Hospitals move sterile instrument packs between the sterile store and the theatres on two-shelf trolleys, and porters lose hours pushing them. They need a driverless trolley carrier: a robot that fetches a trolley, takes it along corridors and by lift to its station, leaves it there and charges itself at a dock. Staff must read its task on a screen that the trolley doesn't hide, stop it from either end, and push it away by hand if it dies. Floors are mopped and surfaces wiped with disinfectant daily.

One trolley comes with each robot, to the hospital's pattern: 18 mm posts at 473 × 580 mm centres, shelves 470 and 891 mm high, 449 mm clear below the lower one, and castors that reach 60 mm from a post's axis as they swivel. Closed cabinets in the same fleet have inner rails, which must not scrape the robot.

The maker builds robots with its own sheet-metal and machine shop. It sells 150 a year at a middle price, so large steel moulds are out of reach, and a small crew assembles by hand.

| Need | Target or limit |
|---|---|
| Load, trolley included | 200 kg |
| Speed | at least 1 m/s |
| Work between charges | 7 h |
| Doorway, with trolley | 800 mm clear |
| Turn on the spot | within 1.3 m |
| Height | at most 1.25 m |
| Ramp, loaded, mopped (grip 0.3) | 1:12 |
| Door sill | 10 mm |
| Stop from full speed, loaded, mopped | within 1 m |
| Hand push at the top, lengthwise | 300 N |
| Robot, trolley and a 5 kg pack | at most 160 kg |
| Detection of people | PL d, ISO 13849-1 |

**Design reasoning**

### What the trolley and the building fix

The posts leave 562 mm between them, but a castor pointing inward leaves only 460 mm near the floor. The body under the trolley is therefore 455 mm wide over its lamps, and the deck's top is 440 mm high, 9 mm under the trolley.

The mass budget for robot, trolley and pack is 120 kg. The pieces add up to nearer 138 kg, so I size for a robot of 120 kg alone plus 200 kg of load: 320 kg moving.

- Ramp: 320 × 9.81 / 12 = 262 N.
- Raising the load and a 22 kg deck: 222 × 9.81 = 2.18 kN.
- Hand push: 300 N × 0.83 m above the tower's foot = 250 N m.

### Choices, sized at the limits

| Question | Taken | Alternative | Why it loses |
|---|---|---|---|
| Moving the trolley | Lift it over the drive axle | 500 mm tug, rigidly hitched | It pivots inside the tug; the far corner is √(843² + 350²) = 913 mm out, a 1.8 m circle |
| Raising it | Four screws on one belt | Scissors with 600 mm arms in the 71 mm between base and carrier | 2.18 kN / tan 6.8° = 18 kN along the base |
| Grip on the floor | Rockers | Sprung drive wheels | The ramp needs 262 / 0.3 = 873 N at all times, three quarters of the empty robot's weight |
| Wheel motors | Right-angle gearboxes | Inline units | Motor, brake and encoder are 152 mm; two need 304 mm where 222 mm is free |
| Locating the trolley | Arms that swing out to its posts | Pins rising into sockets | Every trolley in the fleet would need sockets |

The body becomes an L: a low chassis, a deck, and a tower in front of the trolley for the screen. With the drive axle near the middle, the farthest corner is the tail's safety edge: √(556² + 168²) = 581 mm, a 1.16 m circle.

### Grip that grows with the load

A milled rocker on each side joins a drive wheel to the rear castor. Its pin is 130 mm behind the axle; the trailing castor touches down 386 mm behind it. The wheel takes 256/386 = 66% of the rocker's load. With the whole weight taken at the trolley's middle, 31 mm ahead of the axle, the rockers take 311/472 = 66% of the weight, so the drive wheels get 44% of it, or 1.37 kN loaded. There is no spring to set.

The swing of 5° each way gives 21 mm of wheel travel. The end of the ramp asks 386 × 342 / (728 × 12) = 15 mm.

Each 400 W servo gives 1.27 × 20 × 0.88 = 22 N m, together 2 × 22 / 0.075 = 590 N. The ramp and 2% rolling resistance need 325 N. Speed is 150 rpm × π × 0.15 m = 1.18 m/s. Two 6005 bearings in a housing carry each wheel, so the gearbox shaft transmits only torque.

### A deck that cannot tilt or drop

One 200 W servo turns four Tr 16 × 2 screws through a toothed belt. The load needs 2,180 × 0.002 / (2π × 0.27) = 2.6 N m; the 15:1 gearbox could give 0.64 × 15 × 0.88 = 8.4 N m, which the driver's current limit cuts to 5.9 N m. A thread angle of 2.4° locks itself, so the deck stays up if the belt breaks. Four 20 mm rods in ball bushes take side loads.

The stroke is 60 mm. The robot travels with the deck at 25 mm, which holds the trolley's castors 16 mm off the floor, over a 10 mm sill. Two 16 × 40 mm ribs stiffen the carrier, with pillars right under the trolley's two cross tubes.

### Holding the trolley

Four 140 mm arms swing out between the posts and locate it lengthwise. Each has a self-locking worm motor with a 10 N m slip clutch, good for 10 / 0.13 = 77 N at the post. Two arms hold 154 N, while braking 200 kg at 1.5 m/s² needs 300 N. So the deck has a rubber mat: at a friction of 0.5 it holds about 980 N. Acetal rollers stand 3 to 5 mm out of the deck's sides to fend it off a cabinet's rails.

### Pieces at 150 a year

| Pieces | Material | Process | What it asks of the shape |
|---|---|---|---|
| Side plates, pans, tower frame | S235, mostly 2–4 mm | Laser, fold, weld, powder | Straight bends; lift and tower holes drilled after welding |
| Rockers, lift base, carrier, arms | 6061 | Milled, or laser-cut and bored | Bores in one set-up |
| Axles; pins; guide rods | C45; 303; shaft steel | Turned | Plain steps |
| Side panels, brow, chin, tail, deck sides, head | ABS | Vacuum-formed, trimmed | Draft, round corners |
| Front slot liner | ABS | Injection-moulded, aluminium tool | A slot 166 mm deep and 38 mm high cannot be formed from sheet |
| Tower shell, door, hood, skirts | 5052 | Laser, fold, powder | Few bends |
| Deck strips, trolley | 304 | Laser and fold; sawn, turned, welded | Bare metal that can be wiped |
| Rollers; lamp lenses | Acetal; acrylic | Turned; laser | Simple outlines |

Servos, gearboxes, screws, castors, battery, scanners, safety relay, computer and display are bought.

### People, power and cables

One safety scanner looks through the nose slot, one through the tail. Both report to a safety relay, with the stop buttons, contact edges and panel switches. A stop cuts motor power only, so encoders and sensors stay awake. Contact strips under the deck's edges stop it from closing on fingers. A button on the tower's back frees all brakes from a reserve battery.

The battery holds 25.6 × 50 = 1,280 Wh. Seven hours allow a mean of 183 W; I expect 140 W.

The harness lies under the side plates' ledges and rises through the tower's neck. One 5 mm cable follows the deck in a loop; the wheel motors' leads loop to the rockers.

### Building and servicing it

The frame is welded first, then takes castors, rockers, power parts, nose and tower. The lift is built on its own base and dropped in whole; the deck's covers follow. What service needs goes in last: drivers from behind, battery from the side, side panels on push-in studs, and the tower's door.

### Check against the brief

| Target | Verdict |
|---|---|
| 200 kg | Met by calculation: 2.18 kN of 3.2 kN rated; ribs at 23 MPa |
| 1 m/s | Met: 1.18 m/s |
| 7 h | To be tested; needs a mean under 183 W |
| 800 mm doorway | Met: 701 mm with castors pointing outward |
| 1.3 m turn | Met: 1.16 m |
| 1.25 m height | Met: 1.095 m over the stop button |
| Ramp | To be tested; grip estimated at 340 N, against 262 N to hold and 325 N to climb; braking downhill at (340 + 63 − 262) / 320 = 0.44 m/s² takes 1.6 m from full speed, so the computer's map must slow it to 0.3 m/s before each descent, from which braking takes 0.3² / (2 × 0.44) = 0.1 m, with the computer's inertial sensor as a check; that one notices a slope only once on it, and both work in one computer, so whether the two together reach PL d is to be assessed |
| 10 mm sill | Missed from rest: the front castors need about 0.93 × 1.07 kN = 1.0 kN. Rolling over it is to be tested. Would the buyer lay 1:12 wedges, 120 mm long, on both sides of each sill? |
| Stop within 1 m | To be tested; estimate 0.8 m |
| 300 N push | Missed backward, from 155 N on the empty robot; forward it tips only at 118 × 9.81 × (0.342 − 0.015) / 1.08 = 350 N; strength to be tested; 250 / 0.1 / 2 = 1.25 kN per screw, about 120 MPa estimated in the bars under them; a backward push also rocks the empty robot onto its rubber stops |
| 160 kg | To be weighed; 120 kg budgeted, about 138 kg expected, which leaves 22 kg for the feet, rocker locks, side scanners, floor bar and higher stop button |
| PL d | Missed at the rear flanks, which no scanner sees; the two scanners are rated so, and the whole chain is to be assessed |
| Stop from either end | Missed at the tail: its button is about 0.22 m up, where ISO 13850 advises at least 0.6 m; a higher one, clear of the trolley, has to be added |
| Charging at a dock | To be tested; the tail's contacts are fused at 15 A, so a full charge takes at least 50 / 15 = 3.3 h; the dock has to be designed |
| Riding in lifts | To be tested; the buyer must give the gap at the lift's door and the way to call it |
| Pushing it away dead | To be tested; 63 N of rolling resistance loaded, plus the gearboxes' drag |
| Cabinets, disinfectant | To be tested; the rollers guard the deck but not the wider body, so the buyer must give the rails' height and spacing |
| Middle price | Not costed |

Trade-offs, and what they leave open:

- Larger castors would ease the sill but narrow the track inside this body.
- The track is already narrow. A sideways push of about 118 × 9.81 × 0.145 / 1.08 = 155 N at the top tips the empty robot, and curves are held to 0.6 m/s² sideways. A fold-out roller foot on each side must steady it, under a light trolley too, and fold in only while it passes a trolley's castors; reach, floor clearance and room for its drive have to be worked out.
- The closed side panels hide the rear flanks from the tail's scanner, so reversing and turning on the spot are held to 0.3 m/s. A further safety scanner on each side of the tower, standing out past the trolley's posts but within its 701 mm, must watch the flanks, so that the robot stops for people beside them; their height, their brackets and the view past a closed cabinet have to be worked out.
- A drive wheel hanging free over a step can bend the rear floor at its rubber stop. A bar welded across the floor at the stops must prevent that; its section has to be worked out.
- The rockers' pins are the chassis's rear support. With its centre of mass about 15 mm ahead of the axle, a backward push of about 118 × 9.81 × (0.130 + 0.015) / 1.08 = 155 N at the top lifts the empty robot's front castors, until the rear rubber stops hold it 5° back. Each rocker needs a lock that closes with the wheel brakes, so that the rear castors hold 118 × 9.81 × (0.342 + 0.015) / 1.08 = 383 N; its place, strength and drive have to be worked out.
- A trolley castor left pointing inward leaves the body only (460 − 455) / 2 = 2.5 mm a side, so a robot that docks further off centre has to push it round. Whether the trolley shifts before the castor turns has to be worked out and tried.

The feet, rocker locks, side scanners, floor bar, higher stop button, dock and descent limit aren't in the model that follows yet. I hold its release for them and for the descent limit's assessment; the sill, lifts and cabinets wait for the buyer.

design.py (build123d, millimetres) builds the pieces and their assembly, and ends with product, the parts list, where each made piece names the folder of its shop programs. Its other words: bodies: what moves as one, the first standing still; joins: how the copies of a body hold; joints: a tree, each at 0 in the pose drawn; stops: copies that meet at the end of a range; couples: gears, screws, belts and cables; followers: pushed along until they touch; rolls: how it runs on the floor; cables: drawn only; order: each copy with the way it comes from, and how far; show: about six seconds of the product at work; along: threaded on before the wire is fixed; carries: the load of its use; yearly: how many are made in a year; spec: the ratings, loads, sizes and flows of such a product; drives: what moves each axis; tools: tool points with their payload. Part 1 of 4:

FILE: design.py
"""Hospital trolley carrier: a differential-drive chassis, a lifting deck with four grip arms, a display tower, and its trolley."""
import math
from functools import cache

from build123d import *

# X points forward, Y left and Z up; the origin is on the floor between the drive wheels.

# ---------------------------------------------------------------- outside of the chassis
END_X, END_R, BODY_Z = 430, 110, 144  # the white body's round ends: centres and radius
BODY_HALF = 200
BELLY_Z, TOP_Z = BODY_Z - END_R, BODY_Z + END_R
NOSE_X, CHIN_R, NOSE_CORNER = END_X + END_R, 55, 12
COVER_T, TRIM_R, SEAM = 4, 5, 0.5
EDGE_BREAK = 0.3  # on the cut edges that a hand meets
NOSE_T, DRAFT = 2.4, math.tan(math.radians(1.1))  # wall of the end covers; they and the head draw along x
COVER_PAD = (12, 1.5)  # the end covers' cheeks stand about 1 off the frame, on sponge washers of this diameter and thickness
PANEL_Z, PANEL_R, PANEL_X = 142, 101, (-539, 520)  # black side panel: middle height, half height, ends
PANEL_DEPTH, FORMED_T = 25, 2.6  # the wall that 3 mm sheet keeps after forming
FORMED_GAP = 0.1  # under a formed cover's trimmed rim, and for the adhesive on its face
PANEL_Y, NOSE_T_MOST = BODY_HALF + 2 * FORMED_GAP, NOSE_T + 0.3  # the side panels' rims; the thickest wall that forming gives an end cover
PANEL_BEVEL, PANEL_NOSE_BEVEL, PANEL_SLOT_BEVEL = 16, 40, 9
SLOT_X, SLOT_HALF = 374, 19  # lidar slot: its back wall and half its height
RING_D, RING_W, LENS_T = 150, 8, 2
REAR_RING_X, FRONT_RING_X, RING_GAP = -441, 403, 36  # the front ring is open by this angle to each side
STRIP_L, STRIP_W, STRIP_LAMPS, RING_LAMPS = 368, 10, 20, 24
LAMP_HOLE = 5
STUD_NECK, STUD_BARB, STUD_HOLE, STUD_LIP = 8, 0.8, 12, 2  # a side panel's studs push into rubber grommets with this hole and flange
BROW_Z, CHIN_Z, HORN_X = 207, 114, 455  # the black slot liner lies between the white brow and chin
BAND = ((168, CHIN_Z, 8, NOSE_X), (192, 76, 11, NOSE_X), (215, 64, 0, NOSE_X), (215, 243, 0, 505), (193, 227, 11, 505), (178, BROW_Z, 20, 525))  # half its outline: y, z, radius, and x on the nose
LINER_R, SHUT_OFF = NOSE_T / 2, 3  # its inside corners; its free edges lean so many degrees, where the mould's halves shut on each other
EDGE_Z, EDGE_L, EDGE_W = 90, 336, 10  # contact strip in the chin
EYE_Z, EYE_L, EYE_W = 228, 62, 13  # camera window in the brow, its width as seen from above

# ---------------------------------------------------------------- outside of the tower
TOWER_BACK, TOWER_FRONT, TOWER_HALF, TOWER_R = 303, 498, 195, 35
TOWER_FOOT, FACE_Z, TOWER_TOP, TOWER_SLOPE = 281, 744, 1077, 13.5
CAP_BAND, FACE_X, SHOULDER_R, FACE_R = 23, 460, 68, 25  # the white shell's edge under the black cap
SHELL_T, HEAD_T, HEAD_R = 2, 3, 8
NECK_BACK, NECK_FRONT, NECK_HALF, NECK_R, NECK_T = 317, 476, 178, 25, 2
SCREEN_Z, SCREEN_W, SCREEN_H = 888, 250, 145
POD_TOP, POD_W, POD_H, POD_TILT = 1015, 150, 28, 40  # camera recess over the display: with 58 degrees of view it sees the floor from 340 ahead of the nose
SPEAKER_X, SPEAKER_Z, SPEAKER_RING_D, SPEAKER_HOLE, GRILLE_T = 384, 948, 98, 60, 1.5
SONAR_X, SONAR_Z, SONAR_D = 387, (498, 527), 14
STOP_X, STOP_Y = 337, -150
READER_Z, READER_SIZE = 660, (20, 360, 95)
DOOR_Z, DOOR_HALF, DOOR_LIP = 452, 187, 17  # the tower's back opens above the deck
RESCUE_Y, RESCUE_Z = 45, 1035  # brake release and deck switch on its back, within reach over a trolley

# ---------------------------------------------------------------- outside of the deck
DECK_BACK, DECK_FRONT, DECK_HALF, DECK_TOP = -440, 294, 195, 440
SHIELD_TOP, SHIELD_R, SHIELD_DEPTH, SHIELD_BEVEL = 429, 50, 12, 7  # white side covers
RUB_BOTTOM, RUB_TOP, POCKET_TOP = 259, 291, 319
POCKET_X, NOTCH_X = (-199, 262), -380
ARM_X, ARM_Y, ARM_Z = (-191, 254), 160, 293  # pivots of the grip arms; underside of the arms
ARM_L, ARM_T, ARM_H = 140, 10, 20  # it still meets its post squarely when the robot docks 10 off centre
PINCH_Y, PINCH_X, PINCH_ANGLE = (181, 196), (-428, 292), 84  # contact strips right under the edges that the deck closes: along the sides, and up the tail

# ---------------------------------------------------------------- trolley
POST_X, POST_Y, POST_D, POST_WALL = (-205, 268), 290, 18, 2
POST_FOOT, POST_TOP, BALL_D, BALL_Z = 85, 956, 24, 970
SHELF_Z, SHELF_RIM, SHELF_T, SHELF_OUT = (470, 891), 21.2, 1.2, 6
RAIL_RISE, RAIL_D, STANCHION_D = 49, 8, 8
STIFFENER_X, STIFFENER, STIFFENER_WALL, STIFFENER_R = (-77, 140), 20, 1.5, 2
TWIN_D, TWIN_W, TWIN_TYRE, TWIN_TRAIL = 75, 54, 17, 18  # twin-wheel castors: they swivel 4 clear of the side panels
PACK_AT, PACK_SIZE = (55, -10), (350, 470, 150)

# ---------------------------------------------------------------- frame
PLATE_Y, PLATE_T, PLATE_END = 196, 3, 473
FRAME_BOTTOM, FRAME_TOP, LEDGE_Y = 40, 238, 150
INNER_Y = PLATE_Y - PLATE_T
LEDGE_BAR_X, LEDGE_BAR_W, LEDGE_BAR_T, LEDGE_BAR_R = (HORN_X - 150, HORN_X), 40, 8, 3  # round-edged flat bar under the tower: it nests in the ledge's bend
PAN_T, PAN_START, PAN_RISER, PAN_END = 4, 128, 292, 510  # the front pan's two risers hold the battery fore and aft
BAY_Z, BAY_T, BAY_END = 168, 3, -531  # the rear pan is a closed floor over wheels and motors; the electrics lie above it
BAY_TOP = BAY_Z + BAY_T
PIVOT_BAR_Z = 112
CASTOR_X, CASTOR_Y, CASTOR_H, CASTOR_D, CASTOR_TRAIL, CASTOR_HOLES = 364, 127, 100, 75, 22, (80, 60)  # the usual 80 x 60 bolt pattern; they swivel 5 clear of frame and covers
CASTOR_PLATE, CASTOR_T, CASTOR_W, CASTOR_PAD_T = (100, 80), 4, 30, 8
SHELF_TOP = CASTOR_H + PAN_T
TRIM_H, TRIM_IN, SILL_H = 45, 21, 36
LIDAR_X, LIDAR_Z, LIDAR_W, LIDAR_H, LIDAR_BODY, LIDAR_D = 465, 79, 80, 80, 38, 70
LIDAR_SHELF_X, LIDAR_SHELF_HALF = (-503, -381), 62
TAIL_SLOT, TAIL_SWITCH, TAIL_CONTACT = (366, 30), (110, 42), (85, -38)  # rear lidar's slot; (y, angle up) of buttons and contacts
TAIL_SEAT = 1.1  # these stand on flats, sunk so far into the tail
TAIL_EDGE, TAIL_EDGE_ANGLE, EDGE_LEAD = 20, -17, (140, 6)  # the tail's safety edge; y and diameter of the hole for an edge's lead
CONTACT_D, CONTACT_H, CONTACT_SHANK, CONTACT_PIN, CONE_WASHER_T = 28, 10, 12, (10, 0), 1.5
BATTERY_X, BATTERY = (PAN_START + PAN_RISER) / 2, (160, 280, 140)
DRIVER_X, DRIVER_Y, DRIVER = -380, (-64, 0, 64), (130, 58, 34)
CLAMP_T, CLAMP_HALF, CLAMP_WING, CLAMP_Z = 2, 72, 112, (126, 178)
DRIVER_PLATE_T, LIDAR_PLATE_T = 6, 3
PAD_T, PAD_FIT = 3, 2  # foam over the battery: free and squeezed
CONTACTOR_AT, FUSE_AT, DIODE_AT = (335, -45), (335, 45), (-380, 116)
PANEL_SWITCH_AT, PANEL_SWITCH, PANEL_WAY = (-270, 182), (36, 16, 13), (-215, 185)  # a side panel's interlock, and the way for its lead and the lamps'
LANE_Z, LANE_Y, LANE_PITCH, TIER, TRUNK_Y = 215, 150, 7, 11, 140  # the harness lies under the frame's ledges in two tiers: power on the left, signals on the right
SADDLES = [(x, LANE_Z - 5) for x in (-250, -25, 280)]

# ---------------------------------------------------------------- drive units: sizes along the axle count from the gearbox's face
WHEEL_D, WHEEL_W, WHEEL_Y = 150, 40, 168
AXLE_Z = WHEEL_D / 2
GEAR_Y, FLANGE, SPIGOT, FLANGE_PCD, SHAFT_D = 111, 60, 50, 70, 14  # servo frame 60: 50 spigot, four holes on a 70 circle, 14 shaft
GEAR_L, GEAR_CROSS, GEAR_NECK, GEAR_SHAFT = 105, 75, 45, 52
MOTOR_L, BRAKE_L, ENCODER_L = 92, 36, 24
DRIVE_RATIO, LIFT_RATIO = 20, 15
MOTOR_PLUG, ENCODER_PLUG, PLUG_LAP = (17, 21, 50), (12, 15, 42), 9  # socket, diameter and length of the straight plugs
KEY_W, KEY_L, KEY_AT, KEYWAY = 5, 20, 40, SHAFT_D / 2 + 2.3  # parallel key DIN 6885
# A rocker on each side joins the drive wheel to the rear castor, so that the drive wheels carry about 45% of any load, on any floor.
ROCKER_T, PIVOT_X, PIVOT_D, BUSH_D, BUSH_L = 25, -130, 16, 18, 12
ROCKER_Y = GEAR_Y + ROCKER_T / 2
LUG_T, LUG_W, LUG_TOP, LUG_GAP, PIN_PLAY = 8, 64, 150, 27.8, 0.5
BUFFER_X, BUFFER_D, BUFFER_H, BUFFER_THREAD = (0, 2 * PIVOT_X), 30, 30, 8
ROCK = 5  # degrees each way: the drive wheel runs 21 over or under the castors' line; the ends of a 1:12 ramp ask 15
AXLE_BEARING, AXLE_SEAT = (25, 47, 12), 31  # 6005
HUB_FACE, HUB_PCD, HUB_PILOT, HUB_WEB = 68, 46, 30, 5

# ---------------------------------------------------------------- lift
STROKE, OVERRUN, LEAD = 60, 2, 2  # Tr 16 x 2 rises at 2.4 degrees and locks itself: the deck stays up without belt or brake
CARRY = 25  # the height at which it travels: the trolley's castors run 16 over the floor
BASE_X, BASE_HALF, BASE_T = (-438, NECK_BACK - 2), 185, 10  # it closes the chassis: under trims and tail, and up to the neck
SEAL_W, SEAL_T, THICK_SEAL_T = 6, 3, 5  # sponge strips round it, squeezed by a third
SPOT_FACE, NUT_FLOAT = (32, 0.5), 1  # diameter and depth of the guide rods' seats; the nuts' play in the carrier
BASE_TOP = FRAME_TOP + BASE_T
ROD_SEAT = BASE_TOP - SPOT_FACE[1]
JACK_X, GUIDE_X, JACK_Y = (-270, 190), (-350, 90), 80
JACK_Z, JACK_L, JACK_BEARING, BLOCK_D, BLOCK_PCD = 260, 165, (12, 28, 8), 36, 48  # 7001 angular-contact pair
NUT_D, NUT_PCD, GUIDE_D, GUIDE_SPIGOT, LINEAR_D, LINEAR_L, LINEAR_PCD = 28, 38, 20, 16, 32, 42, 43
BELT_PITCH, BELT_W, BELT_BACK, BELT_LAND, TEETH = 5, 15, 1.2, 0.6, 24  # HTD 5M
PULLEY_TOP, PULLEY_L = 235.5, 28
BELT_Z = PULLEY_TOP - 18
IDLER_X, IDLER_Y, IDLER_D = -214.6, 40, 32  # as set for a belt of 1650
CARRIER_X, CARRIER_HALF, CARRIER_T = (-436, 286), 179, 8
CARRIER_TOP = POCKET_TOP + CARRIER_T
MOTOR_WINDOW, SENSOR_GAP = (-312, 20, 52), 1.5
RIB_X, RIB_Y, RIB_W, RIB_H = (-415, 228), 105, 16, 40  # two ribs bridge the jacks: 200 kg bends the carrier 0.2
DECK_CABLE, CLIP_X, CLIP_H = (-36, 20), 205, 10  # y of the deck's cable on the base and under the carrier, and its two clips
PIN_PRESS = 0.03  # dowels stand in holes reamed so far under
GUIDE_TOP = POCKET_TOP - 8 + LINEAR_L + STROKE + OVERRUN
BRACKET_T, WASHER_T, STOP_BORE = 3, 4, GUIDE_D + 0.25
ROD_THREAD, PILLAR_THREAD, ROLLER_THREAD, WORM_SOCKET = 20, 15, 15, (8.1, 15)  # depths; the socket's diameter and depth
SKIRT_Y, SKIRT_X, SKIRT_H, SKIRT_T, SKIRT_GAP = 116, (-424, 284), 65, 1.5, 2
HOOD_X, HOOD_T, MAT_T = (-445, DECK_FRONT), 3, 4
HOOD_TOP, HOOD_HALF = DECK_TOP - MAT_T, DECK_HALF - SHIELD_DEPTH
RUB_T, RUB_WALL, RUB_EDGE, RUB_SEAM = 1.5, 142, 122, -71
ROLLER_D, ROLLER_H, ROLLER_Z, ROLLER_PIN = 80, 19.6, 267.2, 12
CORNER_ROLLER_D, CORNER_ROLLER_AT, CORNER_ROLLER_Z = 60, (-410, 168), 294.7
ARM_BLOCK, ARM_WELL, ARM_WELL_D = (58, 40, 41), 18, 26
WORM_HOLES = [(u, v) for u in (-35, 13) for v in (-15, 15)]
WORM_Z = CARRIER_TOP + ARM_BLOCK[2]

# ---------------------------------------------------------------- inside of the tower
FOOT_T, SPINE_T, SPINE_X, SPINE_HALF, SPINE_WING, SPINE_TOP = 5, 2, 458, 150, 189, 1000
SPINE_BACK = SPINE_X - SPINE_T
COMPUTER_Z, BOARD_Z, RAIL_Z, FAN_X = 685, 540, 400, 395
BOARD, BOARD_RISE, ARM_BOARD_X = (130, 90, 1.6), 10, 140
IO_PLUGS = {"supply": (-44, -36), "lower front sonar": (-26, -36), "upper front sonar": (-12, -36), "deck": (8, -36), "arm stop": (9, -24), "left lamps": (28, -36), "right lamps": (42, -36), "computer": (-12, 36), "fan": (25, 36),
            "lower left sonar": (-57, -16), "upper left sonar": (-57, 4), "lower right sonar": (57, -16), "upper right sonar": (57, 4)}
ARM_PLUGS = {"tower": (56, -13), "left rear arm": (-36, 36), "right rear arm": (-36, -36), "left front arm": (20, 36), "right front arm": (20, -36), "rear sensor": (-57, 10), "front sensor": (-57, -10)}


# ================================================================ hole patterns
def grid(us, vs):
    return [(u, v) for u in us for v in vs]


def both(v):
    return (v, -v)


def ring(pcd, count, start=45, at=(0, 0), span=360):
    turns = [math.radians(start + span * k / count) for k in range(count)]
    return [(at[0] + pcd / 2 * math.cos(t), at[1] + pcd / 2 * math.sin(t)) for t in turns]


def around(centres, pattern):
    return [(a + u, b + v) for a, b in centres for u, v in pattern]


SIDES = (1, -1)  # left, right
ACCESS_D = 10  # lets an M5 cap screw and its driver through
CLEAR = {3: 3.4, 4: 4.5, 5: 5.5, 6: 6.6, 8: 9}
CLINCH_HOLE, FLOAT_HOLE = {3: 4.2, 4: 5.4, 5: 6.4}, 5  # for self-clinching nuts; for an M4 screw through several folded sheets
TRIM_HOLES, SILL_HOLES = grid(range(-380, 381, 190), (TOP_Z - 35,)), grid((*both(380), *both(98)), (BELLY_Z + 26,))
BROW_HOLES, CHIN_HOLES, LINER_HOLES = grid((442,), (182, 214)), grid((442,), (68, 110)), grid((460,), (92, 190))
TAIL_HOLES = grid((-460,), (90, 198))
PANEL_STUDS = grid(both(318), (PANEL_Z - 55, PANEL_Z + 55)) + [(0, PANEL_Z + 55)]
SHIELD_BOSSES = grid((-340, -71, 200), (348, 400))
CASTORS = grid(both(CASTOR_X), both(CASTOR_Y))
CASTOR_PATTERN = grid(both(CASTOR_HOLES[0] / 2), both(CASTOR_HOLES[1] / 2))
PAD_HOLES = grid(both(26), (ROCKER_Y - CASTOR_Y,))
LIDAR_FEET, LIDAR_HOLES = grid((-25, 25), both(52)), grid(both(30), both(30))
CLAMP_PATTERN = grid(both(CLAMP_WING - 8), (CLAMP_Z[0] + 8, BAY_Z - 8))
CLAMP_HOLES = around([(BATTERY_X, 0)], CLAMP_PATTERN)
PANEL_SWITCH_EARS = grid(both(12), (0,))
POWER_EARS, DIODE_EARS = grid(both(34), (0,)), grid(both(21), (0,))
POWER_HOLES, DIODE_HOLES = around([CONTACTOR_AT, FUSE_AT], [ear[::-1] for ear in POWER_EARS]), around([DIODE_AT], DIODE_EARS)
MOTOR_SOCKETS = (20 - MOTOR_L, -MOTOR_L - BRAKE_L - ENCODER_L / 2)  # along a servo: power and brake; encoder
MOTOR_WAYS = grid([along - GEAR_NECK for along in MOTOR_SOCKETS], both(GEAR_Y - GEAR_CROSS))
TAIL_WAYS, WAY_D = grid((-450,), both(165)), 30  # cables rise through these ways in the rear pan
DRIVER_PLATE_HOLES = grid((-504, -482), both(60))  # behind the deck: open from above with the tail off
DRIVER_EARS = grid(both(59), (0,))
BUFFERS = grid(BUFFER_X, both(ROCKER_Y))
FLANGE_HOLES = ring(FLANGE_PCD, 4)
BASE_HOLES, BASE_DOWELS = grid((-355, -250, -100, 50, 195), both(164)), grid((20,), both(164))
FOOT_HOLES = grid((340, 440), both(164))
PINCH_WAY, PINCH_WAY_D = (65, TOP_Z + 2), 6
JACKS, GUIDES = grid(JACK_X, both(JACK_Y)), grid(GUIDE_X, both(JACK_Y))
LIFT_AT, IDLERS = (JACK_X[0], 0), grid((IDLER_X,), both(IDLER_Y))
SKIRT_HOLES, BACK_SKIRT_HOLES = grid((-380, -70, 240), both(SKIRT_Y + 12)), grid((SKIRT_X[0] + 13,), both(70))
LIMIT_HOLES, LIMIT_Z = grid((-20,), both(12)), (POCKET_TOP - 1, CARRIER_TOP + STROKE + 1)  # each sensor switches as the carrier's edge comes level with it
PILLARS, RIB_HOLES = grid((-400, *STIFFENER_X), both(RIB_Y)), grid((-240, 218), both(RIB_Y))
SHELF_SENSORS = [(STIFFENER_X[0], 58), (STIFFENER_X[1], -40)]
ARMS = grid(ARM_X, both(ARM_Y))
RUB_HOLES = grid((-350, -260, -100, -40, 120, 210), both(RUB_EDGE + 8))
BUMPER_HOLES = grid((-130, 0, 130), (273,))
APRON_HOLES, DOOR_HOLES = grid(both(178), (320, 420)), grid(both(178), (485, 735, 980))
BACK_HOLES = APRON_HOLES + DOOR_HOLES
HEAD_POSTS = grid(both(110), (775, 986))
VESA = around([(0, SCREEN_Z)], grid(both(37.5), both(37.5)))  # VESA 75
COMPUTER_HOLES = around([(0, COMPUTER_Z)], grid(both(93), both(45)))
BOARD_PATTERN = grid(both(BOARD[0] / 2 - 5), both(BOARD[1] / 2 - 5))
BOARD_HOLES, ARM_BOARD_HOLES = around([(0, BOARD_Z)], BOARD_PATTERN), around([(ARM_BOARD_X, 0)], BOARD_PATTERN)
RAIL_HOLES = grid(both(110), (RAIL_Z,))
FAN_PATTERN = grid(both(35.75), both(35.75))  # 80 mm fan
FAN_HOLES = around([(FAN_X, COMPUTER_Z)], FAN_PATTERN)
READER_HOLES = grid(both(120), (READER_Z - 30, READER_Z + 30))
CAMERA_EARS, CAMERA_POST, CAMERA_GAP, CAMERA_WALL = grid((0,), both(42)), 9, 4.4, (NOSE_T + 0.15, HEAD_T)  # each camera stands on two posts, and its glass closes the window on a gasket
GASKET_T = {"Camera gasket": 5, "Head gasket": 6}  # behind the round brow, and behind the head's flat; each is squeezed by about a quarter
OPERATOR_HOLE = 22.5  # for 22 mm switch heads
RESCUE_HOLES = grid(both(RESCUE_Y), (RESCUE_Z,))
RING_LAMP_HOLES = ring(RING_D - RING_W, RING_LAMPS, 180 / RING_LAMPS, (REAR_RING_X, 0)) + [p for p in ring(RING_D - RING_W, RING_LAMPS, 180 / RING_LAMPS, (FRONT_RING_X, 0)) if p[0] < FRONT_RING_X + 50]
STRIP_LAMP_HOLES = [((k - (STRIP_LAMPS - 1) / 2) * 18, 0) for k in range(STRIP_LAMPS)]

# ================================================================ features
CUT, KEEP = Mode.SUBTRACT, Mode.INTERSECT
WAY = {"x": Vector(1, 0, 0), "y": Vector(0, 1, 0), "z": Vector(0, 0, 1)}


def on(axis, level):
    """The sketch plane square to an axis. Its points are (y, z) on x, (x, z) on y and (x, y) on z."""
    return {"x": Plane.YZ.offset(level), "y": Plane.XZ.offset(-level), "z": Plane.XY.offset(level)}[axis]


def push(sketch, axis, a, b, mode=Mode.ADD):
    extrude(on(axis, a) * sketch, amount=abs(b - a), dir=WAY[axis] * math.copysign(1, b - a), mode=mode)


def pins(axis, points, d, a, b, mode=Mode.ADD):
    with BuildSketch() as circles:
        with Locations(*points):
            Circle(d / 2)
    push(circles.sketch, axis, a, b, mode)


def drill(axis, points, d, a, b):
    pins(axis, points, d, a, b, CUT)


def slab(axis, us, vs, a, b, r=0, mode=Mode.ADD):
    """A rectangle from us[0] to us[1] and vs[0] to vs[1], its corners rounded by r, extruded from a to b."""
    with BuildSketch() as outline:
        with Locations((sum(us) / 2, sum(vs) / 2)):
            RectangleRounded(abs(us[1] - us[0]), abs(vs[1] - vs[0]), r) if r else Rectangle(abs(us[1] - us[0]), abs(vs[1] - vs[0]))
    push(outline.sketch, axis, a, b, mode)


def slots(axis, points, length, width, turn, a, b):
    with BuildSketch() as outline:
        with Locations(*points):
            SlotOverall(length, width, rotation=turn)
    push(outline.sketch, axis, a, b, CUT)


def span(middle, size):
    return (middle - size / 2, middle + size / 2)


def rounded(corners):
    """An outline through corners (u, v) or (u, v, radius)."""
    with BuildSketch() as outline:
        turn = sum(a[0] * b[1] - b[0] * a[1] for a, b in zip(corners, corners[1:] + corners[:1]))
        Polygon(*[c[:2] for c in (corners if turn > 0 else corners[::-1])], align=None)
        for u, v, r in (c for c in corners if len(c) > 2 and c[2]):
            fillet(outline.vertices().sort_by_distance((u, v, 0))[0], r)
    return outline.sketch


def folded(points, t, radius):
    """The section of a bent sheet. points run along one face, with the metal on their left; radius is inside: one for all bends, or a list."""
    ways = [(Vector(b) - Vector(a)).normalized() for a, b in zip(points, points[1:])]
    radii = [0, *(radius if isinstance(radius, list) else [radius] * (len(points) - 2)), 0]
    near, far = [], []
    for p, a, b, r in zip(points, ways[:1] + ways, ways + ways[-1:], radii):
        shift, left = Vector(-a.Y - b.Y, a.X + b.X) * (t / (1 + a.dot(b))), a.cross(b).Z > 0
        near.append((*p, r and r + t * left))
        far.append((p[0] + shift.X, p[1] + shift.Y, r and r + t * (not left)))
    return rounded(near + far[::-1])


def steps(*rows, mode=Mode.ADD):
    """Round steps (diameter, from, to) on the z axis."""
    for d, a, b in rows:
        pins("z", [(0, 0)], d, a, b, mode)


def lead_in(builder, size, *circles):
    """Chamfers the circles (diameter, z) about the z axis."""
    found = [e for e in builder.edges().filter_by(GeomType.CIRCLE) if math.hypot(e.arc_center.X, e.arc_center.Y) < 0.01]
    chamfer([e for e in found if any(abs(2 * e.radius - d) < 0.005 and abs(e.arc_center.Z - z) < 0.005 for d, z in circles)], size)


def brushed(blank, t):
    """A piece of sheet t thick, with the cut edges of its outline and windows broken on both faces."""
    with BuildPart() as piece:
        add(blank)
        normals = {}
        for face in piece.faces():
            for edge in face.edges():
                normals.setdefault(edge, []).append(face.normal_at(edge @ 0.5))
        chamfer([edge for edge, pair in normals.items() if pair[0].dot(pair[-1]) < 0.5 and not edge.is_closed and abs(edge.length - t) > 0.01], EDGE_BREAK)
    return piece.part


def bevelled(outline, depth, wall):
    """A formed tray's body, lofted through outline(inset) as its rim rolls over into its face; with wall, the room inside it."""
    first, last = math.radians(14), math.radians(76)
    rise = lambda turn: depth * (math.sin(turn) - math.sin(first)) / (math.sin(last) - math.sin(first))
    rim = [first + (last - first) * k / 200 for k in range(-40, 201)]
    sections = []
    for turn in rim[40::50]:
        z = rise(turn) * (depth - wall) / depth
        near = [t for t in rim if abs(rise(t) - z) <= wall] if wall else [turn]
        inset = lambda bevel: max(bevel * (math.cos(first) - math.cos(t)) + math.sqrt(max(wall**2 - (rise(t) - z) ** 2, 0)) for t in near)
        sections.append(on("z", z) * outline(inset))
    with BuildPart() as body:
        loft(sections)
    return body.part


def drawn(x):
    """How far draft has drawn in a side of the nose or tail at x."""
    return abs(abs(x) - END_X) * DRAFT


def on_end(end, y, angle):
    """The place on the round nose (1) or tail (-1), angle degrees above the middle; its z points outward and its y across."""
    out = Vector(end * math.cos(math.radians(angle)), 0, math.sin(math.radians(angle)))
    return Plane(Vector(end * END_X, y, BODY_Z) + out * END_R, WAY["y"].cross(out), out).location


EYE_PLACE = on_end(1, 0, math.degrees(math.asin((EYE_Z - BODY_Z) / END_R)))
POD_PLACE = Location((TOWER_FRONT, 0, POD_TOP), (0, 90 + POD_TILT, 0)) * Pos(POD_H / 2)
CAP_PLACE = Location((TOWER_BACK, 0, TOWER_TOP), (0, TOWER_SLOPE, 0))  # the sloping top of the tower
STOP_PLACE = CAP_PLACE * Pos(STOP_X - TOWER_BACK, STOP_Y, 0)


# ================================================================ covers of the chassis
def panel_outline(inset):
    r, slot = PANEL_R - inset(PANEL_BEVEL), SLOT_HALF + inset(PANEL_SLOT_BEVEL)
    back, front = PANEL_X[0] + inset(PANEL_BEVEL), PANEL_X[1] - inset(PANEL_NOSE_BEVEL)
    with BuildSketch() as outline:
        with Locations(((back + front) / 2, 0)):
            SlotOverall(front - back, 2 * r)
        with Locations((NOSE_X, 0)):
            RectangleRounded(2 * (NOSE_X - SLOT_X + slot - SLOT_HALF), 2 * slot, slot - 7, mode=CUT)
        fillet(outline.vertices().group_by(Axis.X)[-1], 20 - inset(PANEL_SLOT_BEVEL))
    return outline.sketch


@cache
def panel_body(wall=0):
    return bevelled(panel_outline, PANEL_DEPTH, wall)


@cache
def make_side_panel():
    """Thermoformed; alike above and below its middle, so one piece serves both sides."""
    with BuildPart() as panel:
        add(panel_body())
        add(panel_body(FORMED_T), mode=CUT)
        drill("z", RING_LAMP_HOLES + STRIP_LAMP_HOLES, LAMP_HOLE, PANEL_DEPTH - 4, PANEL_DEPTH + 1)
    return panel.part


def light_ring(open_by, t):
    with BuildPart() as lens:
        with BuildSketch():
            if open_by:
                SlotArc(Edge.make_circle((RING_D - RING_W) / 2, start_angle=open_by, end_angle=360 - open_by), RING_W)
            else:
                Circle(RING_D / 2)
                Circle(RING_D / 2 - RING_W, mode=CUT)
        extrude(amount=t, dir=(0, 0, 1))
    return lens.part


def light_strip(t):
    with BuildPart() as lens:
        with BuildSketch():
            SlotOverall(STRIP_L, STRIP_W)
        extrude(amount=t)
    return lens.part


@cache
def make_rear_ring():
    return light_ring(0, LENS_T)


@cache
def make_front_ring():
    return light_ring(RING_GAP, LENS_T)


@cache
def make_side_strip():
    return light_strip(LENS_T)


STUD_SEAT = PANEL_DEPTH - FORMED_T + PANEL_Y - PLATE_Y - STUD_LIP
STUD_GRIP = STUD_SEAT + PLATE_T + 2 * STUD_LIP


@cache
def make_panel_stud():
    """Its flange, on z = 0, is bonded inside a side panel. Its barb, ramped both ways, holds behind a grommet"""
    neck, barb = STUD_NECK / 2, STUD_NECK / 2 + STUD_BARB
    with BuildPart() as stud:
        with BuildSketch(Plane.XZ):
            Polygon((0, 0), (12, 0), (12, 2), (6, 2), (6, STUD_SEAT), (neck, STUD_SEAT), (neck, STUD_GRIP), (barb, STUD_GRIP + 1), (barb, STUD_GRIP + 2), (neck - 1, STUD_GRIP + 5), (0, STUD_GRIP + 5), align=None)
        revolve(axis=Axis.Z)
    return stud.part


@cache
def make_shield_boss():
    """Its flange, on z = 0, is bonded inside a white side cover; tapped M4"""
    length = SHIELD_DEPTH - FORMED_T + FORMED_GAP
    with BuildPart() as boss:
        steps((24, 0, 2), (12, 2, length))
        steps((4, 0, length), mode=CUT)
        lead_in(boss, 0.5, (12, length))
    return boss.part


@cache
def make_top_trim():
    """The white edge over a side panel; its outer corner lies on the x axis."""
    with BuildPart() as trim:
        push(folded([(0, -TRIM_H), (0, 0), (-TRIM_IN, 0)], COVER_T, TRIM_R), "x", *both(SEAM - END_X))
        drill("y", [(x, z - TOP_Z) for x, z in TRIM_HOLES], CLEAR[3], -5, 1)
    return trim.part


@cache
def sill_trim_blank():
    with BuildPart() as trim:
        slab("z", both(END_X - SEAM), (0, SILL_H), 0, COVER_T)
        drill("z", [(x, z - BELLY_Z) for x, z in SILL_HOLES], CLEAR[3], 0, COVER_T)
    return trim.part


@cache
def make_sill_trim():
    return brushed(sill_trim_blank(), COVER_T)


def end_body(side_view, end, wall):
    """The nose (1) or tail (-1) from END_X outward: its side view between two drafted cheeks, with round edges. With wall, the room inside it."""
    half = [(end * x, BODY_HALF - (x - END_X) * DRAFT - wall) for x in (END_X - 60, NOSE_X + 5)]
    with BuildPart() as body:
        push(side_view, "y", *both(250))
        push(rounded(half + [(x, -y) for x, y in half[::-1]]), "z", 0, TOP_Z + 10, KEEP)
        fillet([edge for edge in body.edges() if abs(edge.center().Y) > 100 and end * edge.center().X > END_X - 15], NOSE_CORNER - wall)
        slab("z", (0, end * END_X), both(300), 0, 300, mode=CUT)
    return body.part


@cache
def nose_body(wall=0):
    back, front, low, high = END_X - 20, NOSE_X - wall, BELLY_Z + wall, TOP_Z - wall
    return end_body(rounded([(back, low - drawn(back)), (front, low + drawn(front), CHIN_R - wall), (front, high - drawn(front), END_R - wall), (back, high + drawn(back))]), 1, wall)


LEAN = math.tan(math.radians(SHUT_OFF))


def band_outline(grow, lean=0):
    """Seen from the front: a band across the nose that flares at the corners. With lean, its walls open by that slope from the nose's skin to its tip."""
    moves = [grow + lean * (NOSE_X - x) for *_, x in BAND]
    half = [(y - move / 2, z + (move if z > PANEL_Z else -move), r) for (y, z, r, _), move in zip(BAND, moves)]
    return rounded(half + [(-y, z, r) for y, z, r in half[::-1]])


@cache
def liner_band():
    """What the slot liner takes of the nose."""
    with BuildPart() as band:
        extrude(Plane((NOSE_X, 0, 0), -WAY["y"], -WAY["x"]) * band_outline(0, LEAN), amount=NOSE_X - HORN_X, taper=SHUT_OFF)
    return band.part


def slot_side(wall):
    """The lidar's slot seen from the side; it opens toward the front. With wall, its outside."""
    half = [(x, SLOT_HALF + wall + (x - HORN_X) * DRAFT, r) for x, r in ((SLOT_X - wall, LINER_R + wall), (NOSE_X + 50, 0))]
    return rounded([(x, PANEL_Z + h, r) for x, h, r in half] + [(x, PANEL_Z - h, r) for x, h, r in half[::-1]])


def nose_cover(zs):
    with BuildPart() as cover:
        add(nose_body())
        add(nose_body(NOSE_T), mode=CUT)
        slab("y", (0, NOSE_X + 5), zs, *both(250), mode=KEEP)
        push(band_outline(SEAM), "x", HORN_X - SEAM, NOSE_X + 5, CUT)
    return cover.part


HORN_Z = span(PANEL_Z, 2 * (SLOT_HALF + NOSE_T + SEAM))  # the cheeks of chin and brow end here


def camera_window(middle, turn=0):
    with BuildSketch() as window:
        with Locations(middle):
            RectangleRounded(EYE_L, EYE_W, 5.5, rotation=turn)
    return window.sketch


def neck_notch():
    half, front = NECK_HALF + SEAM, NECK_FRONT + SEAM
    return rounded([(END_X - 20, -half), (front, -half, NECK_R + SEAM), (front, half, NECK_R + SEAM), (END_X - 20, half)])


@cache
def make_brow():
    """The white upper nose cover, thermoformed and trimmed."""
    with BuildPart() as brow:
        add(nose_cover((HORN_Z[1], TOP_Z + 5)))
        push(neck_notch(), "z", FRAME_TOP - 2, TOP_Z + 5, CUT)
        push(camera_window((EYE_PLACE.position.X, 0), 90), "z", BROW_Z, TOP_Z, CUT)
        drill("y", BROW_HOLES, CLEAR[4], *both(210))
    return brow.part


@cache
def make_chin():
    """The white lower nose cover, thermoformed and trimmed."""
    with BuildPart() as chin:
        add(nose_cover((0, HORN_Z[0])))
        drill("y", CHIN_HOLES, CLEAR[4], *both(210))
        drill("x", [(EDGE_LEAD[0], EDGE_Z)], EDGE_LEAD[1], NOSE_X - 6, NOSE_X + 1)  # the contact strip's lead
    return chin.part


@cache
def slot_block(wall=0):
    """The slot's room behind the liner's cheeks; with wall, its outside. It narrows toward the back."""
    half = [(x, BODY_HALF - drawn(HORN_X) - (HORN_X - x) * LEAN) for x in (SLOT_X - 5, HORN_X)]
    with BuildPart() as block:
        push(rounded(half + [(x, -y) for x, y in half[::-1]]), "z", CHIN_Z, BROW_Z)
        push(slot_side(wall), "y", *both(250), KEEP)
    return block.part


@cache
def nose_lips(wall=0):
    """The nose above and below the slot, with round lips; with wall, the room inside them."""
    with BuildPart() as lips:
        add(nose_body(wall))
        push(slot_side(wall), "y", *both(250), CUT)
        fillet([edge for edge in lips.edges(Select.NEW) if edge.center().X > HORN_X], LINER_R + NOSE_T - wall)
    return lips.part


LIDAR_WELL = ([(LIDAR_X, 0)], LIDAR_D + 4)


@cache
def liner_moulding():
    with BuildPart() as liner:
        add(nose_lips())
        add(nose_lips(NOSE_T), mode=CUT)
        add(liner_band(), mode=KEEP)
        add(slot_block(NOSE_T) - slot_block())
        drill("z", *LIDAR_WELL, CHIN_Z, PANEL_Z)
    return liner.part


@cache
def make_slot_liner():
    """The black lips, floor and roof of the lidar's slot."""
    with BuildPart() as liner:
        add(liner_moulding())
        drill("y", LINER_HOLES, CLEAR[4], *both(210))
    return liner.part


TAIL_SWITCHES = [on_end(-1, y, TAIL_SWITCH[1]) * Pos(0, 0, -TAIL_SEAT) for y in both(-TAIL_SWITCH[0])]
TAIL_CONTACTS = [on_end(-1, y, TAIL_CONTACT[1]) * Pos(0, 0, -TAIL_SEAT) for y in both(TAIL_CONTACT[0])]
TAIL_EDGE_LEAD = on_end(-1, -EDGE_LEAD[0], TAIL_EDGE_ANGLE)


@cache
def tail_body(wall=0):
    r, lean = END_R - wall, math.atan(DRAFT)
    x, half = -END_X - r * math.sin(lean), r * math.cos(lean)  # where the round end runs out into the draft
    with BuildSketch() as side_view:
        with BuildLine():
            ThreePointArc((x, BODY_Z + half), (-END_X - r, BODY_Z), (x, BODY_Z - half))
            Polyline((x, BODY_Z - half), *grid((x + 20,), span(BODY_Z, 2 * (half + 20 * DRAFT))), (x, BODY_Z + half))
        make_face()
    with BuildPart() as body:
        add(end_body(side_view.sketch, -1, wall))
        with Locations(*[place * Pos(0, 0, 5 - wall) for place in TAIL_SWITCHES + TAIL_CONTACTS]):
            Cone(18, 58, 10, mode=CUT)
    return body.part


def tail_slot():
    with BuildSketch() as slot:
        with Locations((0, PANEL_Z)):
            RectangleRounded(*TAIL_SLOT, 10)
    return slot.sketch


@cache
def make_tail():
    """The white tail cover, thermoformed, with the rear lidar's slot and holes for two switches and the charging contacts"""
    with BuildPart() as tail:
        add(tail_body())
        add(tail_body(NOSE_T), mode=CUT)
        push(tail_slot(), "x", -NOSE_X - 5, 10 - NOSE_X, CUT)
        keys = [place * Pos(*CONTACT_PIN) for place in TAIL_CONTACTS]
        for places, d in ((TAIL_SWITCHES, OPERATOR_HOLE), (TAIL_CONTACTS, CONTACT_SHANK + 0.2), (keys, CLEAR[3]), ([TAIL_EDGE_LEAD], EDGE_LEAD[1])):
            with Locations(*places):
                Cylinder(d / 2, 16, mode=CUT)
        drill("y", TAIL_HOLES, CLEAR[4], *both(210))
    return tail.part


@cache
def make_camera_post():
    """Bonded behind a cover; tapped M3"""
    with BuildPart() as post:
        steps((12, 0, CAMERA_POST))
        steps((3, 0, CAMERA_POST), mode=CUT)
    return post.part


@cache
def make_charging_contact():
    """Its shank passes through the tail, so that the lead is clamped on metal alone; a pin keeps it from turning"""
    with BuildPart() as contact:
        steps((CONTACT_D, 0, CONTACT_H), (CONTACT_SHANK, -NOSE_T_MOST, 0))
        steps((6, -NOSE_T_MOST, CONTACT_H), mode=CUT)  # tapped M6
        lead_in(contact, 1, (CONTACT_D, CONTACT_H))
        drill("z", [CONTACT_PIN], 3 - PIN_PRESS, 0, CONTACT_H)
    return contact.part


# ================================================================ covers of the deck
def shield_outline(inset):
    i = inset(SHIELD_BEVEL)
    back, front, top, low, high = DECK_BACK + i, DECK_FRONT - i, SHIELD_TOP - i, RUB_TOP + SEAM + i, POCKET_TOP - 2 + i
    a, b, c, outer, inner = NOTCH_X + i, POCKET_X[0] - i, POCKET_X[1] + i, 11 - i, 3 + i
    return rounded([(back, high, outer), (a, high, inner), (a, low, outer), (b, low, outer), (b, high, inner), (c, high, inner), (c, low, outer), (front, low, outer), (front, top, SHIELD_R - i), (back, top, SHIELD_R - i)])


@cache
def shield_body(wall=0):
    return bevelled(shield_outline, SHIELD_DEPTH, wall)


@cache
def make_right_shield():
    """A white side cover of the deck, thermoformed, stepped round the arms' pocket and the corner roller."""
    with BuildPart() as shield:
        add(shield_body())
        add(shield_body(FORMED_T), mode=CUT)
    return shield.part


@cache
def make_left_shield():
    with BuildPart() as shield:
        add(make_right_shield())
        mirror(about=Plane.XZ, mode=Mode.REPLACE)
    return shield.part


@cache
def hood_blank():
    """The deck's dark top: a folded tray, with its top face on z = 0."""
    bend, rear, front, side = 2 * HOOD_T, 262 - HOOD_TOP, 322 - HOOD_TOP, 330 - HOOD_TOP
    with BuildPart() as hood:
        push(folded([(HOOD_X[1], front), (HOOD_X[1], 0), (HOOD_X[0], 0), (HOOD_X[0], rear)], HOOD_T, HOOD_T), "y", *both(HOOD_HALF - bend - 1))
        push(folded([(HOOD_HALF, side), (HOOD_HALF, 0), (-HOOD_HALF, 0), (-HOOD_HALF, side)], HOOD_T, HOOD_T), "x", HOOD_X[0] + bend + 1, HOOD_X[1] - bend - 1)
        drill("z", PILLARS, CLEAR[5], -5, 1)
        drill("z", SHELF_SENSORS, 12.5, -5, 1)
        drill("z", JACKS[:1], STUD_HOLE, -5, 1)  # a key winds the deck by hand through here
        drill("y", [(x, z - HOOD_TOP) for x, z in SHIELD_BOSSES], CLEAR[4], *both(200))
        drill("x", [(y, z - HOOD_TOP) for y, z in BUMPER_HOLES], CLINCH_HOLE[5], HOOD_X[0] - 1, HOOD_X[0] + 5)
    return hood.part


@cache
def make_hood():
    return brushed(hood_blank(), HOOD_T)


@cache
def make_mat():
    with BuildPart() as mat:
        slab("z", (HOOD_X[0] + 6, HOOD_X[1] - 6), both(HOOD_HALF - 6), 0, MAT_T, 8)
        drill("z", PILLARS, 12, 0, MAT_T)
        drill("z", SHELF_SENSORS + JACKS[:1], 18, 0, MAT_T)
    return mat.part


def rub_strip(xs, arm_x, side):
    """The stainless strip under a white cover, which also lines the arms' pocket. Its ledge lies on z = 0; its lower lip turns in over the pinch strip."""
    top, bottom = POCKET_TOP - RUB_TOP, RUB_BOTTOM - RUB_TOP
    with BuildPart() as strip:
        push(folded([(PINCH_Y[0], bottom), (DECK_HALF, bottom), (DECK_HALF, 0), (RUB_WALL + RUB_T, 0), (RUB_WALL + RUB_T, top), (RUB_EDGE, top)], RUB_T, RUB_T), "x", *xs)
        slab("z", (DECK_BACK - 5, NOTCH_X + 6), (RUB_EDGE - 5, RUB_WALL + 8), -5, top + 1, mode=CUT)  # room for the corner roller
        slab("z", span(arm_x, 48), (RUB_EDGE - 10, RUB_EDGE + 9), top - 3, top + 1, 3, CUT)
        slab("y", span(arm_x, 50), (bottom - 10, -3.5), DECK_HALF - 3, DECK_HALF + 1, 2, CUT)  # the arm's roller looks out here
        slab("y", span(arm_x, ROLLER_D + 2), (bottom - 1, bottom + 3 * RUB_T), PINCH_Y[0] - 1, DECK_HALF + 1, mode=CUT)
        drill("z", [(arm_x, ARM_Y)], 19, -3, 1)
        drill("z", [(x, y) for x, y in BASE_HOLES if y > 0 and xs[0] < x < xs[1]], ACCESS_D, -3, 1)
        drill("z", [(x, y) for x, y in RUB_HOLES if y > 0 and xs[0] < x < xs[1]], CLEAR[4], top - 3, top + 1)
        if side < 0:
            mirror(about=Plane.XZ, mode=Mode.REPLACE)
    return strip.part


RUB_X = ((DECK_BACK, RUB_SEAM - 1), (RUB_SEAM + 1, DECK_FRONT))


@cache
def make_left_rear_strip():
    return rub_strip(RUB_X[0], ARM_X[0], 1)


@cache
def make_right_rear_strip():
    return rub_strip(RUB_X[0], ARM_X[0], -1)


@cache
def make_left_front_strip():
    return rub_strip(RUB_X[1], ARM_X[1], 1)


@cache
def make_right_front_strip():
    return rub_strip(RUB_X[1], ARM_X[1], -1)


# ================================================================ tower
def shell_edge(grow):
    """The white part of the tower, seen from the side; its back lips end level. With grow, the head's edge round it."""
    back, lip, x, top = TOWER_BACK - 25, TOWER_BACK + 8, FACE_X + grow, TOWER_TOP - CAP_BAND + grow
    shoulder = (x, top - (x - lip) * math.tan(math.radians(TOWER_SLOPE)), SHOULDER_R + grow)
    return rounded([(back, 200), (550, 200), (550, FACE_Z + grow), (x, FACE_Z + grow, FACE_R - grow), shoulder, (lip, top), (back, top)])


@cache
def tower_shell_blank():
    back, front, half, lip = TOWER_BACK, TOWER_FRONT, TOWER_HALF, TOWER_HALF - 30
    with BuildPart() as shell:
        wrap = [(back, -lip), (back, -half), (front, -half), (front, half), (back, half), (back, lip)]
        push(folded(wrap, SHELL_T, [3, TOWER_R - SHELL_T, TOWER_R - SHELL_T, 3]), "z", TOWER_FOOT, TOWER_TOP)
        push(shell_edge(0), "y", *both(250), KEEP)
        drill("y", [(SPEAKER_X, SPEAKER_Z)], SPEAKER_RING_D + 0.4, *both(250))
        drill("y", grid((SONAR_X,), SONAR_Z), SONAR_D, *both(250))
        drill("x", grid((0,), SONAR_Z), SONAR_D, front - 5, front + 1)
        drill("x", BACK_HOLES, FLOAT_HOLE, back - 1, back + 3)
    return shell.part


@cache
def make_tower_shell():
    return brushed(tower_shell_blank(), SHELL_T)


@cache
def make_back_apron():
    """The tower's back behind the deck"""
    with BuildPart() as apron:
        slab("z", both(DOOR_HALF), (TOWER_FOOT, DOOR_Z - SEAM), 0, SHELL_T, 3)
        drill("z", APRON_HOLES, FLOAT_HOLE, 0, SHELL_T)
    return apron.part


@cache
def back_panel_blank():
    """The tower's service door. Its lip backs the head beside the stop button"""
    slope = math.radians(TOWER_SLOPE)
    top = TOWER_TOP + SHELL_T * math.tan(slope) - (HEAD_T + 0.2) / math.cos(slope)
    with BuildPart() as panel:
        push(folded([(DOOR_Z, 0), (top, 0), (top - DOOR_LIP * math.tan(slope), DOOR_LIP)], SHELL_T, SHELL_T), "x", *both(DOOR_HALF))
        drill("z", DOOR_HOLES, FLOAT_HOLE, 0, SHELL_T)
        drill("z", READER_HOLES, CLEAR[4], 0, SHELL_T)
        drill("z", [(0, READER_Z)], 14, 0, SHELL_T)
        drill("z", RESCUE_HOLES, OPERATOR_HOLE, 0, SHELL_T)
    return panel.part


@cache
def make_back_panel():
    return brushed(back_panel_blank(), SHELL_T)


@cache
def head_body(wall=0):
    """It runs on past the head's open back and below its face."""
    back, front = TOWER_BACK - 60, TOWER_FRONT - wall
    half = [(x, TOWER_HALF + 3 * SEAM - wall - (x - TOWER_BACK) * DRAFT, r) for x, r in ((back, 0), (front, TOWER_R - wall))]
    with BuildPart() as body:
        push(rounded(half + [(x, -y, r) for x, y, r in half[::-1]]), "z", FACE_Z - 60, TOWER_TOP + 40)
        split(bisect_by=Plane(CAP_PLACE).offset(-wall), keep=Keep.BOTTOM)
        fillet(body.faces().sort_by(Axis.Z)[-1].edges().sort_by(Axis.X)[1:], HEAD_R - wall)
    return body.part


@cache
def pod(wall=0):
    """The hollow in which the upper camera looks down at the floor: the camera's face, a sloping sill and two sloping ends."""
    root = (POD_PLACE * Pos(POD_H / 2)).position
    ends = [Plane((TOWER_FRONT, s * POD_W / 2, POD_TOP), z_dir=(1, -s, 0.5)) for s in SIDES]
    with BuildPart() as hollow:
        slab("x", both(POD_W), span(POD_TOP, POD_W), SPINE_X, TOWER_FRONT + 5)
        for face in (Plane(POD_PLACE), Plane(root, z_dir=(1, 0, 1)), *ends):
            split(bisect_by=face.offset(-wall), keep=Keep.TOP)
    return hollow.part


def screen_outline(side, high, drop, r):
    with BuildSketch() as outline:
        with Locations((0, SCREEN_Z - drop)):
            RectangleRounded(SCREEN_W + side, SCREEN_H + high, r)
    return outline.sketch


OPENING, BEZEL, BEZEL_DEPTH = (0, 0, 0, 3.5), (28, 40, 6, 8.5), 1  # wider, higher, lower than the screen; corner radius
HEAD_CREST = TOWER_TOP - HEAD_R * math.tan(math.radians(TOWER_SLOPE))

@cache
def make_head_post():
    """Its flange, on z = 0, is bonded behind the face; tapped M4"""
    length = TOWER_FRONT - HEAD_T - SPINE_X
    with BuildPart() as post:
        steps((24, 0, 2), (12, 2, length))
        steps((4, length - PILLAR_THREAD, length), mode=CUT)
        lead_in(post, 0.5, (12, length))
    return post.part


@cache
def make_head():
    """The black face and top cap, thermoformed and trimmed."""
    with BuildPart() as head:
        add(head_body() - pod())
        add(head_body(HEAD_T) - pod(HEAD_T), mode=CUT)
        push(shell_edge(SEAM), "y", *both(250), CUT)
        push(rounded([(TOWER_BACK, FACE_Z), (TOWER_BACK, HEAD_CREST, HEAD_R), (550, HEAD_CREST), (550, FACE_Z)]), "y", *both(250), KEEP)
        push(camera_window((0, POD_PLACE.position.Z)), "x", SPINE_X, TOWER_FRONT, CUT)
        push(screen_outline(*BEZEL), "x", TOWER_FRONT - BEZEL_DEPTH, TOWER_FRONT + 1, CUT)
        push(screen_outline(*OPENING), "x", TOWER_FRONT - HEAD_T, TOWER_FRONT + 1, CUT)
        with Locations(STOP_PLACE):
            Cylinder(OPERATOR_HOLE / 2, 10, mode=CUT)
    return head.part


@cache
def make_speaker_ring():
    """Its flange is bonded inside the shell, whose inner face is z = 0; its rim shows as a thin dark ring."""
    with BuildPart() as holder:
        steps((108, -3, 0), (SPEAKER_RING_D, 0, SHELL_T))
        steps((SPEAKER_RING_D - 4, SHELL_T - GRILLE_T, SHELL_T), (SPEAKER_HOLE, -3, SHELL_T), mode=CUT)
    return holder.part


@cache
def make_speaker_grille():
    with BuildPart() as grille:
        steps((SPEAKER_RING_D - 4.4, 0, GRILLE_T))
        drill("z", [(0, 0)] + [p for k in (1, 2, 3, 4) for p in ring(14 * k, 6 * k, 0)], 2, 0, GRILLE_T)
    return grille.part


@cache
def make_tower_foot():
    with BuildPart() as foot:
        push(rounded([(NECK_BACK, -NECK_HALF), (NECK_FRONT, -NECK_HALF, NECK_R), (NECK_FRONT, NECK_HALF, NECK_R), (NECK_BACK, NECK_HALF)]), "z", 0, FOOT_T)
        slab("z", (NECK_BACK + 18, SPINE_BACK - 18), both(SPINE_HALF - 25), 0, FOOT_T, 20, CUT)  # the harness rises here
        drill("z", FOOT_HOLES, CLEAR[5], 0, FOOT_T)
    return foot.part


@cache
def make_neck():
    with BuildPart() as neck:
        wrap = [(NECK_BACK, -NECK_HALF), (NECK_FRONT, -NECK_HALF), (NECK_FRONT, NECK_HALF), (NECK_BACK, NECK_HALF)]
        push(folded(wrap, NECK_T, NECK_R - NECK_T), "z", 0, TOWER_FOOT + 8 - FRAME_TOP - FOOT_T)
    return neck.part


@cache
def make_neck_back():
    """Closes the neck against what runs off the deck; the pinch strips' lead passes it in a grommet"""
    with BuildPart() as back:
        slab("z", both(NECK_HALF - NECK_T), (FRAME_TOP + FOOT_T, TOWER_FOOT + 8), 0, NECK_T)
        drill("z", [PINCH_WAY], PINCH_WAY_D, 0, NECK_T)
    return back.part


@cache
def make_spine():
    """The tower's frame: a hat section whose web carries the electronics"""
    wing = TOWER_BACK + SHELL_T
    with BuildPart() as spine:
        hat = [(wing + SPINE_T, -SPINE_WING), (wing + SPINE_T, -SPINE_HALF), (SPINE_X, -SPINE_HALF), (SPINE_X, SPINE_HALF), (wing + SPINE_T, SPINE_HALF), (wing + SPINE_T, SPINE_WING)]
        push(folded(hat, SPINE_T, SPINE_T), "z", FRAME_TOP + FOOT_T, SPINE_TOP)
        slab("y", (TOWER_BACK - 20, NECK_BACK + 5), (200, TOWER_FOOT + 12), *both(250), 5, CUT)
        for zs, left in (((330, 560), 250), ((600, 780), 0), ((820, 965), 250)):
            slab("y", (340, 425), zs, left, -250, 20, CUT)
        drill("y", [(FAN_X, COMPUTER_Z)], 76, 0, 250)  # the fan stirs the tower's own air, and the aluminium shell sheds the heat
        drill("y", FAN_HOLES, CLEAR[4], 0, 250)
        for ys, zs in ((both(110), (280, 350)), (both(45), (460, 565)), (both(70), (625, 745)), (both(80), (775, 825)), ((62, 125), (840, 955)), ((-125, -62), (840, 955))):
            slab("x", ys, zs, SPINE_BACK - 1, SPINE_X + 1, 15, CUT)
        drill("x", BACK_HOLES, CLINCH_HOLE[4], wing - 1, wing + 3)
        drill("x", COMPUTER_HOLES + RAIL_HOLES, CLINCH_HOLE[4], SPINE_BACK - 1, SPINE_X + 1)
        drill("x", BOARD_HOLES, CLINCH_HOLE[3], SPINE_BACK - 1, SPINE_X + 1)
        drill("x", HEAD_POSTS + VESA, CLEAR[4], SPINE_BACK - 1, SPINE_X + 1)
    return spine.part


def bare_board():
    with BuildPart() as board:
        slab("z", both(BOARD[0] / 2), both(BOARD[1] / 2), 0, BOARD[2])
        drill("z", BOARD_PATTERN, 3.2, 0, BOARD[2])
    return board.part


@cache
def make_io_board():
    """Reads the sonars, and switches and fuses the lamps, the fan and the deck's supplies. Like all the circuit, it floats from the frame"""
    return bare_board()


@cache
def make_arm_board():
    """Drives the four grip arms and reads the shelf sensors"""
    return bare_board()


# ================================================================ frame
def side_plate(side):
    notch, web = span(PANEL_Z, 2 * (SLOT_HALF + NOSE_T + 2 * SEAM)), (INNER_Y - 1, PLATE_Y + 1)
    with BuildPart() as plate:
        push(folded([(PLATE_Y, FRAME_BOTTOM), (PLATE_Y, FRAME_TOP), (LEDGE_Y, FRAME_TOP)], PLATE_T, PLATE_T), "x", *both(PLATE_END))
        end = [(END_X - 10, FRAME_BOTTOM), (HORN_X, 52), (HORN_X, 74), (PLATE_END, 82), (PLATE_END, 216), (HORN_X, 226), (HORN_X, FRAME_TOP + 5)]
        push(rounded(end + [(-x, z) for x, z in end[::-1]]), "y", 0, 250, KEEP)
        slab("y", (SLOT_X - NOSE_T - SEAM, 600), notch, *web, mode=CUT)
        # with a side panel off, the battery, the wheel and the pivot pin come out through these
        (back, front), floor = span(BATTERY_X, BATTERY[0] + 4), FRAME_BOTTOM + PAN_T
        top = floor + BATTERY[2] + 7
        push(rounded([(back, floor, 2), (front, floor, 2), (front, SHELF_TOP + 8, 3), (front + 10, SHELF_TOP + 8, 3), (front + 10, top, 8), (back, top, 8)]), "y", *web, CUT)
        slots("y", [(0, 0)], 2 * (AXLE_Z + WHEEL_D / 2 + 3), WHEEL_D + 6, 90, *web)
        drill("y", [(PIVOT_X, AXLE_Z)], 30, *web)
        drill("y", TRIM_HOLES + SILL_HOLES + BROW_HOLES + CHIN_HOLES + LINER_HOLES + TAIL_HOLES + around([PANEL_SWITCH_AT], PANEL_SWITCH_EARS), 3, *web)
        drill("y", CLAMP_HOLES, 4, *web)
        drill("y", PANEL_STUDS + [PANEL_WAY], STUD_HOLE, *web)
        drill("z", [p for p in BASE_HOLES if p[1] > 0], CLINCH_HOLE[5], FRAME_TOP - 4, FRAME_TOP + 1)
        drill("z", [p for p in FOOT_HOLES if p[1] > 0], CLEAR[5], FRAME_TOP - 4, FRAME_TOP + 1)
        drill("z", BASE_DOWELS[:1], 6.2, FRAME_TOP - 4, FRAME_TOP + 1)
        if side < 0:
            mirror(about=Plane.XZ, mode=Mode.REPLACE)
    return plate.part


@cache
def make_left_plate():
    return brushed(side_plate(1), PLATE_T)


@cache
def make_right_plate():
    return brushed(side_plate(-1), PLATE_T)


@cache
def make_ledge_bar():
    """Takes the tower's screws. It is welded to a side plate's ledge and wall along the whole of both edges, so a push on the tower doesn't bend the ledge"""
    with BuildPart() as bar:
        slab("x", (INNER_Y - LEDGE_BAR_W, INNER_Y), both(LEDGE_BAR_T / 2), *LEDGE_BAR_X, LEDGE_BAR_R)
        drill("z", [p for p in FOOT_HOLES if p[1] > 0], 5, *both(LEDGE_BAR_T / 2))
    return bar.part
